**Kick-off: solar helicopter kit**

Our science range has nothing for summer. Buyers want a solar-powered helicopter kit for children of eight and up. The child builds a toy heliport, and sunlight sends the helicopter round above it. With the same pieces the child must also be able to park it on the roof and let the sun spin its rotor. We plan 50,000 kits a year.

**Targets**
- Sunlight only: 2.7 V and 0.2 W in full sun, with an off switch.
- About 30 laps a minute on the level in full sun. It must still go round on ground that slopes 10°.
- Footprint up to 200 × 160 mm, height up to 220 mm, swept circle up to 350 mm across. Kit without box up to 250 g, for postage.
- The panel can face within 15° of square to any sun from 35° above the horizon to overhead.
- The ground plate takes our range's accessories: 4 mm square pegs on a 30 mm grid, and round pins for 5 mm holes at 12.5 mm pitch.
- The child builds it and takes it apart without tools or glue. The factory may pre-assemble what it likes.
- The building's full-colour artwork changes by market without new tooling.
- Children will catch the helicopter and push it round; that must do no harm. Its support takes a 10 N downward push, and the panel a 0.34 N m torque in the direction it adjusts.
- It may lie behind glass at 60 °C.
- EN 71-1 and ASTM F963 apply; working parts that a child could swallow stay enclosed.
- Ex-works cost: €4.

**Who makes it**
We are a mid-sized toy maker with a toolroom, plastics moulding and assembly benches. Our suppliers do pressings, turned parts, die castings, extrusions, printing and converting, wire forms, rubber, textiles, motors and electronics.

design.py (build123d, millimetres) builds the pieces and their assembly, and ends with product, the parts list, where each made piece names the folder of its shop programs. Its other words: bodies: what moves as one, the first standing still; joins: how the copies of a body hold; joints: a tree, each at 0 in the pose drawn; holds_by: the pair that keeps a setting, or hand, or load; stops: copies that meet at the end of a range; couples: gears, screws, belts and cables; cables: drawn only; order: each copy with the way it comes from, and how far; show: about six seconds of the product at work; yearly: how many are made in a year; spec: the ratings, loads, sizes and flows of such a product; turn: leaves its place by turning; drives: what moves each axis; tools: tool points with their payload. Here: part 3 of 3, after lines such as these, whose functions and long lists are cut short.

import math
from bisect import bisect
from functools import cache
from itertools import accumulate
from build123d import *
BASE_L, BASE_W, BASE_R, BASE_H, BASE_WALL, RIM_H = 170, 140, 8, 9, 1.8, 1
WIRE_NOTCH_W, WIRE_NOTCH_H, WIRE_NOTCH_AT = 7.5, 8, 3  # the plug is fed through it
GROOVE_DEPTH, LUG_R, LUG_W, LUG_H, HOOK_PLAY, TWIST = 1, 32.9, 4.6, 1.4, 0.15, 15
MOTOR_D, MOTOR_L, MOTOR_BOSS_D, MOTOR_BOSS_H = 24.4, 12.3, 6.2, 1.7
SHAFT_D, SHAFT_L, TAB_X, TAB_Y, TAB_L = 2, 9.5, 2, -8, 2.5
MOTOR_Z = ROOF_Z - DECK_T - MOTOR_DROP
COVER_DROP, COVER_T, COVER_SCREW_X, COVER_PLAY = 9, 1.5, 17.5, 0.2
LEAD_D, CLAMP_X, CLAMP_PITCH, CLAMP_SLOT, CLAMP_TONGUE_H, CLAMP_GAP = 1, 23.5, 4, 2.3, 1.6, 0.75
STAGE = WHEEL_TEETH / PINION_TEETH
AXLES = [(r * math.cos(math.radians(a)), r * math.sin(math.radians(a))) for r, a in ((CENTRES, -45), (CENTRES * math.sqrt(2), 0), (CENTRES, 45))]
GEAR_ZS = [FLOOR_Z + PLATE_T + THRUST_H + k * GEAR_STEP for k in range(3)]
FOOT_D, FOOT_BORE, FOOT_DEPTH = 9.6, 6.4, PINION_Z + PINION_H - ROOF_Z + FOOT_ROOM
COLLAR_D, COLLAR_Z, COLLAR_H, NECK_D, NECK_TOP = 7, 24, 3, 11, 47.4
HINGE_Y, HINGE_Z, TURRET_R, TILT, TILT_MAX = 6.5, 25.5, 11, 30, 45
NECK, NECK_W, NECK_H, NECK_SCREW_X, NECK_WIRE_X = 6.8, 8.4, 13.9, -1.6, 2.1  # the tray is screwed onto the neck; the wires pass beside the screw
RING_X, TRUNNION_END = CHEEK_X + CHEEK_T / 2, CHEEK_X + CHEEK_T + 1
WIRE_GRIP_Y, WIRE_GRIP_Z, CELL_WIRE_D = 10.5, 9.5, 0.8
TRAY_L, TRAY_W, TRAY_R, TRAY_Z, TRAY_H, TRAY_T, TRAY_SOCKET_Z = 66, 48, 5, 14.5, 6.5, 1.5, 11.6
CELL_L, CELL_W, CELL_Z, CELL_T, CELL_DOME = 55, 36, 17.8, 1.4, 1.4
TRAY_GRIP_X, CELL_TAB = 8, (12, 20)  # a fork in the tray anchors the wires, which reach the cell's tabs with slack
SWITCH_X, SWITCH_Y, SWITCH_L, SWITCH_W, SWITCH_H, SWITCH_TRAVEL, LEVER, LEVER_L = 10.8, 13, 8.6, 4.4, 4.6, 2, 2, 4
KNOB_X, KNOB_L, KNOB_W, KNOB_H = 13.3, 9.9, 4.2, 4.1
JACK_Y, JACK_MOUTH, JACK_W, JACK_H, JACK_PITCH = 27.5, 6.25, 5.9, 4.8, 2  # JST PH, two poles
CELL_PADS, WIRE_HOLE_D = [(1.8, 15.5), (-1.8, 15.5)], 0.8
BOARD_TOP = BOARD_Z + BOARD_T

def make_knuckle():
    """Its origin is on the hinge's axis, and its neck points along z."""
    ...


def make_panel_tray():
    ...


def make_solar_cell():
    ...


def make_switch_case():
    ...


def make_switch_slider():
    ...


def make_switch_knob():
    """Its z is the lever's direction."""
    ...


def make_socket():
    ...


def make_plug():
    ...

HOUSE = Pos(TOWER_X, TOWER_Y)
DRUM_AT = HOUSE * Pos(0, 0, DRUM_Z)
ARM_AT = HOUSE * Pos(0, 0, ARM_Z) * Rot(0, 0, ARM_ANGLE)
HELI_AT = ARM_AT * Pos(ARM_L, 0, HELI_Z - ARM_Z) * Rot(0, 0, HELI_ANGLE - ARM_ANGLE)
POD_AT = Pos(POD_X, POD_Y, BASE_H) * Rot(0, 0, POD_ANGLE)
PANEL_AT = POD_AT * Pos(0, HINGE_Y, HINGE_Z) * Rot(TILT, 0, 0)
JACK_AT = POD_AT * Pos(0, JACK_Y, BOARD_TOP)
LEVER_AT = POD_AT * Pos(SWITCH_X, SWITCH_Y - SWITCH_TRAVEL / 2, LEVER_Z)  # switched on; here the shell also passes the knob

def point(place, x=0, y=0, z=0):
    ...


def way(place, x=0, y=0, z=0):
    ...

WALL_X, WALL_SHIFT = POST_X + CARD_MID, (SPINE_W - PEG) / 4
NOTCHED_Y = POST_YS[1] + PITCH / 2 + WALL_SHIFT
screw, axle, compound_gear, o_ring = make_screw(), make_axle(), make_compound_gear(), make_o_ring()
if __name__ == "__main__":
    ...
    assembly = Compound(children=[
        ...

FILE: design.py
        POD_AT * Pos(SWITCH_X, SWITCH_Y, BOARD_TOP) * make_switch_case(),  # Switch case-1
        LEVER_AT * make_switch_slider(),  # Switch slider-1
        LEVER_AT * Plane((KNOB_X - SWITCH_X, 0, 0), (0, 1, 0), (1, 0, 0)).location * make_switch_knob(),  # Switch knob-1
        JACK_AT * make_socket(),  # Socket-1
        JACK_AT * make_plug(),  # Plug-1
        PANEL_AT * make_knuckle(),  # Knuckle-1
        *[PANEL_AT * Pos(s * RING_X, 0) * Rot(0, 90, 0) * o_ring for s in (1, -1)],  # O-ring
        PANEL_AT * make_panel_tray(),  # Panel tray-1
        PANEL_AT * Pos(NECK_SCREW_X, 0, NECK_H + TRAY_T) * screw,  # Screw-7
        PANEL_AT * Pos(0, 0, CELL_Z) * make_solar_cell(),  # Solar cell-1
    ])

UP, DOWN = [0, 0, 1], [0, 0, -1]
MABS = "ABS"
BLUE, GREEN, LIME, ORANGE = "#1668c8 plastic", "#12a04c plastic", "#35b52c plastic", "#f07814 plastic"
GREY, GLAZING = "#b4c0c6 plastic", "#0c1a4a plastic"
MOTOR, SWITCH = "solar DC motor RF-300, 3 V 0.2 W, 2 mm shaft", "slide switch OS102011MA1Q, SPDT 12 V 0.1 A"


def made(name, material, finish, **more):
    return {name: {"folder": name.lower().replace(" ", "_"), "material": material, "finish": finish, **more}}


def motor_wire(s, finish):
    """One core of the twin lead: from the motor's tag through the clamp on the cover, down inside the house and out by the card's notch, to the plug."""
    notch_y, low = NOTCHED_Y + WIRE_NOTCH_AT + s * 0.6, BASE_H + 1
    grip_x, grip_z = CLAMP_X - s * LEAD_D / 2, MOTOR_Z - COVER_DROP + CLAMP_TONGUE_H + CLAMP_GAP / 2
    return {"d": LEAD_D, "finish": finish, "through": [
        ["frame", point(HOUSE, -s * TAB_X, TAB_Y, MOTOR_Z - MOTOR_L - TAB_L), DOWN],
        ["frame", point(HOUSE, 8, -15 + s * 0.6, MOTOR_Z - 22), [0.9, -0.4, 0]],
        ["frame", point(HOUSE, grip_x - 2, -15 + s * 0.3, MOTOR_Z - 15), [0.5, 0.2, 0.85]],
        *[["frame", point(HOUSE, grip_x, y, grip_z), [0, 1, 0]] for y in (-CLAMP_PITCH, CLAMP_PITCH)],
        ["frame", point(HOUSE, grip_x + 1, 14, MOTOR_Z - 17), [0.1, 0.35, -0.93]],
        ["frame", point(HOUSE, WALL_X - 16, notch_y - 2, 20), [0, 0.2, -0.98]],
        ["frame", point(HOUSE, WALL_X - 8, notch_y, low + 0.5), [1, 0, 0]],
        ["frame", point(HOUSE, WALL_X + 6, notch_y, low + 0.5), [1, 0, 0]],
        ["frame", point(POD_AT, -22, 45 + s * 0.6, 1.2), way(POD_AT, 0.9, 0.4)],
        ["frame", point(POD_AT, -7, 50 + s * 0.7, 4), way(POD_AT, 1, 0, 0.25)],
        ["frame", point(JACK_AT, s * JACK_PITCH / 2, JACK_MOUTH + 8, 2.3), way(POD_AT, 0, -1)],
        ["frame", point(JACK_AT, s * JACK_PITCH / 2, JACK_MOUTH + 2.6, 2.3), way(POD_AT, 0, -1)]]}


def cell_wire(s, finish):
    """From its tab on the cell's back through the tray's fork, down the knuckle's neck, over the hinge's axis and through the floor's fork, to its pad on the board."""
    (x, y), (tab_x, tab_y), half = CELL_PADS[s < 0], CELL_TAB, s * CELL_WIRE_D / 2
    return {"d": CELL_WIRE_D, "finish": finish, "through": [
        ["panel", point(PANEL_AT, tab_x, s * tab_y, CELL_Z - CELL_WIRE_D / 2), way(PANEL_AT, y=-s)],
        ["panel", point(PANEL_AT, tab_x + 2, s * 6, CELL_Z - 0.9), way(PANEL_AT, y=-s)],
        ["panel", point(PANEL_AT, TRAY_GRIP_X, half, TRAY_Z + TRAY_T + 0.2 + CELL_WIRE_D / 2), way(PANEL_AT, -1)],
        ["panel", point(PANEL_AT, NECK_WIRE_X + 2.8, half, TRAY_Z + TRAY_T + 0.6), way(PANEL_AT, -1)],
        ["panel", point(PANEL_AT, NECK_WIRE_X, half, NECK_H), way(PANEL_AT, z=-1)],
        ["panel", point(PANEL_AT, NECK_WIRE_X, half, 4), way(PANEL_AT, z=-1)],
        ["frame", point(POD_AT, 1 + half, HINGE_Y - 1, 15), DOWN],
        ["frame", point(POD_AT, half, WIRE_GRIP_Y, WIRE_GRIP_Z), way(POD_AT, 0, 1)],
        ["frame", point(POD_AT, x, y, BOARD_TOP), DOWN]]}


product = {
    "name": "Kit",
    "yearly": 50000,
    "pieces": {
        **made("Base", MABS, BLUE),
        **made("Wall post", "ABS", "white plastic"),
        **made("Corner post", "ABS", "white plastic"),
        # The cards are printed, laminated and sold flat; the child folds the front one on its creases
        **{k: v for card in ("Front", "Back", "Door", "Window", "Notched") for k, v in made(f"{card} card", "card", "#667038 plastic").items()},
        **made("Beam", "ABS", GREY),
        **made("Landing pad", "ABS", GREY),
        **made("Motor cover", "ABS", GREY),
        **made("Eave", MABS, GREEN),
        **made("Beacon", MABS, GREEN),
        **made("Motor pinion", "acetal (POM)", "white plastic"),
        **made("Compound gear", "acetal (POM)", "white plastic"),
        **made("Output gear", "acetal (POM)", "white plastic"),
        **made("Gearbox floor", MABS, GREEN),
        **made("Gear bridge", MABS, GREEN),
        **made("Drum", MABS, GREEN),
        **made("Arm", MABS, GREEN),
        **made("Right shell", MABS, GREEN),
        **made("Left shell", MABS, GREEN),
        **made("Skids", MABS, GREEN),
        **made("Mast", MABS, GREEN),
        **made("Rotor", MABS, GREEN),
        **{k: v for pane in ("Windscreen", "Right door", "Left door", "Right rear", "Left rear") for k, v in made(f"{pane} sticker", "PET", GLAZING).items()},
        **made("Pod floor", MABS, LIME),
        **made("Pod shell", MABS, LIME),
        **made("Knuckle", MABS, LIME),
        **made("Panel tray", MABS, ORANGE),
        **made("Switch knob", "ABS", "black plastic"),
        **made("Switch board", "FR4", "green plastic"),
        "Screw": {"bought": "TAPPING 2.2x9.5"},
        "Axle": {"bought": "needle roller DIN 5402-3 1.5x13.8", "material": "bearing steel 100Cr6", "finish": "steel", "grams": 0.19},
        "O-ring": {"bought": "ORING 3x1.5"},
        "Motor can": {"bought": MOTOR, "material": "steel", "finish": "zinc steel", "grams": 21.5},
        "Motor shaft": {"bought": MOTOR, "material": "steel", "finish": "steel", "grams": 0.5},
        "Solar cell": {"bought": "solar cell module 55 x 36, 2.7 V 80 mA 0.2 W", "material": "FR4", "finish": "#1c262c plastic", "grams": 8},
        "Switch case": {"bought": SWITCH, "material": "steel", "finish": "zinc steel", "grams": 0.5},
        "Switch slider": {"bought": SWITCH, "material": "PA6", "finish": "black plastic", "grams": 0.1},
        "Socket": {"bought": "socket JST S2B-PH-K, 2 poles 2 A", "material": "PA6", "finish": "white plastic", "grams": 0.2},
        "Plug": {"bought": "plug JST PHR-2, 2 poles 2 A", "material": "PA6", "finish": "white plastic", "grams": 0.2}},
    "bodies": {
        "frame": ["Base-1"],
        "motor": ["Motor shaft-1", "Motor pinion-1"],
        **{f"gear {k}": [f"Compound gear-{k}"] for k in (1, 2, 3)},
        "arm": ["Output gear-1", "Arm-1", "Skids-1", "Right shell-1", "Left shell-1", "Windscreen sticker-1",
                "Right door sticker-1", "Left door sticker-1", "Right rear sticker-1", "Left rear sticker-1"],
        "rotor": ["Mast-1", "Rotor-1"],
        "panel": ["Knuckle-1", "O-ring-1", "O-ring-2", "Panel tray-1", "Screw-7", "Solar cell-1"],
        "switch": ["Switch slider-1", "Switch knob-1"]},
    "joins": [
        *[[f"Wall post-{k}", other, "press"] for k in (1, 2, 3) for other in ("Base-1", "Landing pad-1")],
        *[[f"Corner post-{k}", other, "press"] for k in (1, 2) for other in ("Base-1", "Beam-1")],
        *[[f"Eave-{k}", other, "press"] for k in (1, 2) for other in ("Landing pad-1", "Beam-1")],
        *[[f"Beacon-{k}", "Landing pad-1", "press"] for k in (1, 2)],
        ["Landing pad-1", "Beam-1", "press"],
        ["Motor can-1", "Landing pad-1", "press"],
        ["Motor pinion-1", "Motor shaft-1", "press"],
        *[[f"Axle-{k}", "Gearbox floor-1", "press"] for k in (1, 2, 3)],
        ["Drum-1", "Landing pad-1", "snap"],  # a twist lock that clicks over two beads
        ["Arm-1", "Output gear-1", "snap"],  # its barbs are also the slip clutch; the two turn as one up to about 35 N mm
        ["Skids-1", "Arm-1", "press"],
        ["Left shell-1", "Right shell-1", "press"],  # and welded with solvent at the factory, so that the mast stays inside
        ["Rotor-1", "Mast-1", "press"],
        # The stickers are self-adhesive
        *[[f"{pane} sticker-1", f"{side} shell-1", "glue"] for side in ("Right", "Left") for pane in ("Windscreen", f"{side} door", f"{side} rear")],
        ["Pod floor-1", "Base-1", "rests"],  # the solar unit stands loose, and is turned toward the sun
        ["Switch case-1", "Switch board-1", "solder"],
        ["Socket-1", "Switch board-1", "solder"],
        ["Plug-1", "Socket-1", "press"],
        ["Switch knob-1", "Switch slider-1", "press"],
        ["Solar cell-1", "Panel tray-1", "snap"]],
    "joints": [
        {"name": "orbit", "type": "hinge", "on": "frame", "moves": "arm", "at": point(ARM_AT), "axis": UP},
        {"name": "rotor", "type": "hinge", "on": "arm", "moves": "rotor", "at": point(HELI_AT, z=COLLAR_Z), "axis": UP},
        {"name": "motor", "type": "hinge", "on": "frame", "moves": "motor", "at": point(HOUSE, z=MOTOR_Z), "axis": UP},
        *[{"name": f"gear {k + 1}", "type": "hinge", "on": "frame", "moves": f"gear {k + 1}", "at": point(DRUM_AT, *AXLES[k], GEAR_ZS[k] + 2), "axis": UP} for k in range(3)],
        {"name": "tilt", "type": "hinge", "on": "frame", "moves": "panel", "at": point(PANEL_AT), "axis": way(POD_AT, 1),
         "range": [-TILT, TILT_MAX - TILT], "holds_by": ["O-ring-1", "Pod floor-1"]},
        {"name": "switch", "type": "slide", "on": "frame", "moves": "switch", "at": point(LEVER_AT), "axis": way(POD_AT, 0, 1),
         "range": [0, SWITCH_TRAVEL], "holds_by": ["Switch slider-1", "Switch case-1"]}],
    "stops": [
        *[{"joint": "tilt", "at": at, "between": ["Knuckle-1", "Pod shell-1"]} for at in (-TILT, TILT_MAX - TILT)],
        *[{"joint": "switch", "at": at, "between": ["Switch slider-1", "Switch case-1"]} for at in (0, SWITCH_TRAVEL)]],
    "couples": [
        {"follows": "gear 3", "drive": "orbit", "ratio": -STAGE, "between": ["Compound gear-3", "Output gear-1"]},
        {"follows": "gear 2", "drive": "gear 3", "ratio": -STAGE, "between": ["Compound gear-2", "Compound gear-3"]},
        {"follows": "gear 1", "drive": "gear 2", "ratio": -STAGE, "between": ["Compound gear-1", "Compound gear-2"]},
        {"follows": "motor", "drive": "gear 1", "ratio": -STAGE, "between": ["Motor pinion-1", "Compound gear-1"]}],
    # In full sun the motor stalls at 0.3 mN m and runs at 2,400 rpm. Teeth, axles and pivot are greased at the factory (light
    # silicone grease, friction 0.1), so that the train passes 70%, against 50% dry; through 81:1 that is 17 mN m and 30 rpm.
    # The arm's bearings take 1.3 mN m, and a slope of 10 degrees 4.6 more.
    "drives": [{"joint": "orbit", "by": ["Motor can-1", "Motor shaft-1"], "rated": 0.008, "peak": 0.015, "speed": 180, "brake": False}],
    "tools": [{"on": "Arm-1", "at": point(HELI_AT, z=FOOT_DEPTH), "payload_kg": 0.022}],
    # One rail: the solar cell, 2.7 V and 80 mA in full sun; it limits its own current, and needs no fuse. Its two wires end at J1
    # on the switch board; SW1 lies in the plus line and is the only stop; J2 feeds the motor through the plug and its 28 AWG
    # twin lead, poled so that the helicopter flies nose first. No brake, encoder or sensor.
    "cables": [motor_wire(1, "red plastic"), motor_wire(-1, "black plastic"), cell_wire(1, "red plastic"), cell_wire(-1, "black plastic")],

    # The factory builds pad, gearbox, solar unit and the helicopter's welded body; the child does the rest, from the rotor on.
    "order": [
        {"group": "motor", "steps": [
            {"put": ["Motor can-1", "Motor shaft-1"]},
            {"put": ["Motor pinion-1"], "from": UP, "travel": 12}]},
        {"group": "gearbox", "steps": [
            {"put": ["Gearbox floor-1"]},
            {"put": ["Axle-1", "Axle-2", "Axle-3"], "from": UP, "travel": 12},
            *[{"put": [f"Compound gear-{k}"], "from": UP, "travel": 15} for k in (1, 2, 3)],  # each with a dab of grease on axle and teeth
            {"put": ["Gear bridge-1"], "from": UP, "travel": 10},
            {"put": ["Output gear-1"], "from": UP, "travel": 10},
            {"put": ["Drum-1"], "from": UP, "travel": 50},
            {"put": ["Screw-3", "Screw-4"], "from": DOWN, "travel": 14}]},
        {"group": "pad", "steps": [
            {"put": ["Landing pad-1"]},
            {"put": ["@motor"], "from": DOWN, "travel": 25},
            {"put": ["Motor cover-1"], "from": DOWN, "travel": 12},  # threaded over the plug, and closed on the lead, which lies in its two forks
            {"put": ["Screw-1", "Screw-2"], "from": DOWN, "travel": 14}]},
        {"group": "board", "steps": [
            {"put": ["Switch board-1"]},
            {"put": ["Switch case-1", "Switch slider-1"], "from": UP, "travel": 8},
            {"put": ["Socket-1"], "from": UP, "travel": 8},  # the cell's two wires are soldered in with it
            {"put": ["Switch knob-1"], "from": way(POD_AT, 1), "travel": 10}]},  # before the shell, which then closes over its lip
        {"group": "knuckle", "steps": [
            {"put": ["Knuckle-1"]},
            *[{"put": [f"O-ring-{k}"], "from": way(POD_AT, s), "travel": 6} for k, s in ((1, 1), (2, -1))]]},
        # The solar unit is stacked on its floor. The wires are pressed into the floor's fork and fed up through the knuckle while all lies
        # open, and are soldered to the cell last. With the neck stood upright the shell goes straight down.
        {"group": "solar unit", "steps": [
            {"put": ["Pod floor-1"]},
            {"put": ["@board"], "from": UP, "travel": 30},
            {"put": ["@knuckle"], "from": UP, "travel": 15},
            {"put": ["Pod shell-1"], "path": [[0, 0, 4], way(PANEL_AT, z=3), [0, 0, 35]]},
            {"put": ["Screw-5", "Screw-6"], "from": DOWN, "travel": 14},
            {"put": ["Panel tray-1"], "from": way(PANEL_AT, z=1), "travel": 15},
            {"put": ["Screw-7"], "from": way(PANEL_AT, z=1), "travel": 16},
            {"put": ["Solar cell-1"], "from": way(PANEL_AT, z=1), "travel": 8}]},
        {"group": "helicopter", "steps": [
            {"put": ["Right shell-1"]},
            {"put": ["Skids-1"], "from": way(HELI_AT, 0, -1), "travel": 45},
            {"put": ["Mast-1"], "path": [way(HELI_AT, 0, -6), [0, 0, 55]]},
            {"put": ["Left shell-1"], "from": way(HELI_AT, 0, -1), "travel": 45},
            {"put": ["Rotor-1"], "from": UP, "travel": 10},
            {"put": ["Windscreen sticker-1"], "from": way(HELI_AT, -0.7, 0, 0.7), "travel": 12},
            {"put": ["Right door sticker-1", "Right rear sticker-1"], "from": way(HELI_AT, 0, 1), "travel": 12},
            {"put": ["Left door sticker-1", "Left rear sticker-1"], "from": way(HELI_AT, 0, -1), "travel": 12}]},
        {"put": ["Base-1"]},
        {"put": ["Wall post-1", "Wall post-2", "Wall post-3", "Corner post-1", "Corner post-2"], "from": UP, "travel": 10},
        {"put": ["Front card-1", "Back card-1", "Door card-1", "Window card-1", "Notched card-1"], "from": UP, "travel": 65},
        {"put": ["Beam-1"], "from": UP, "travel": 10},
        {"put": ["@pad"], "from": UP, "travel": 25},
        {"put": ["Eave-1", "Eave-2", "Beacon-1", "Beacon-2"], "from": UP, "travel": 15},
        # The drum is lowered and twisted; its first gear rolls round the pinion meanwhile
        {"put": ["@gearbox"], "turn": {"at": point(DRUM_AT), "axis": UP, "angle": -TWIST}, "from": UP, "travel": 20},
        {"put": ["Arm-1"], "from": UP, "travel": 36},
        {"put": ["@helicopter"], "from": UP, "travel": 15},
        {"put": ["@solar unit"], "from": UP, "travel": 8},
        {"put": ["Plug-1"], "from": way(POD_AT, 0, 1), "travel": 10}],
    "show": [
        {"move": {"switch": SWITCH_TRAVEL, "tilt": -25}, "seconds": 0.6},
        {"move": {"tilt": 10}, "seconds": 0.6},
        {"move": {"rotor": 1440}, "seconds": 1.2},
        {"move": {"switch": 0}, "seconds": 0.3},
        {"move": {"orbit": 720}, "seconds": 4, "steady": True}],
    # The loads are a child's: the torque test of the toy standard on the panel, and a finger's push on the arm's tip.
    "spec": {"grams": 230, "volts": 2.7, "watts": 0.2, "loads": [
        {"joint": "tilt", "newton_metres": 0.34},
        {"on": "Arm-1", "newtons": 10, "way": DOWN, "at": point(HELI_AT, z=FOOT_DEPTH)}]},
}
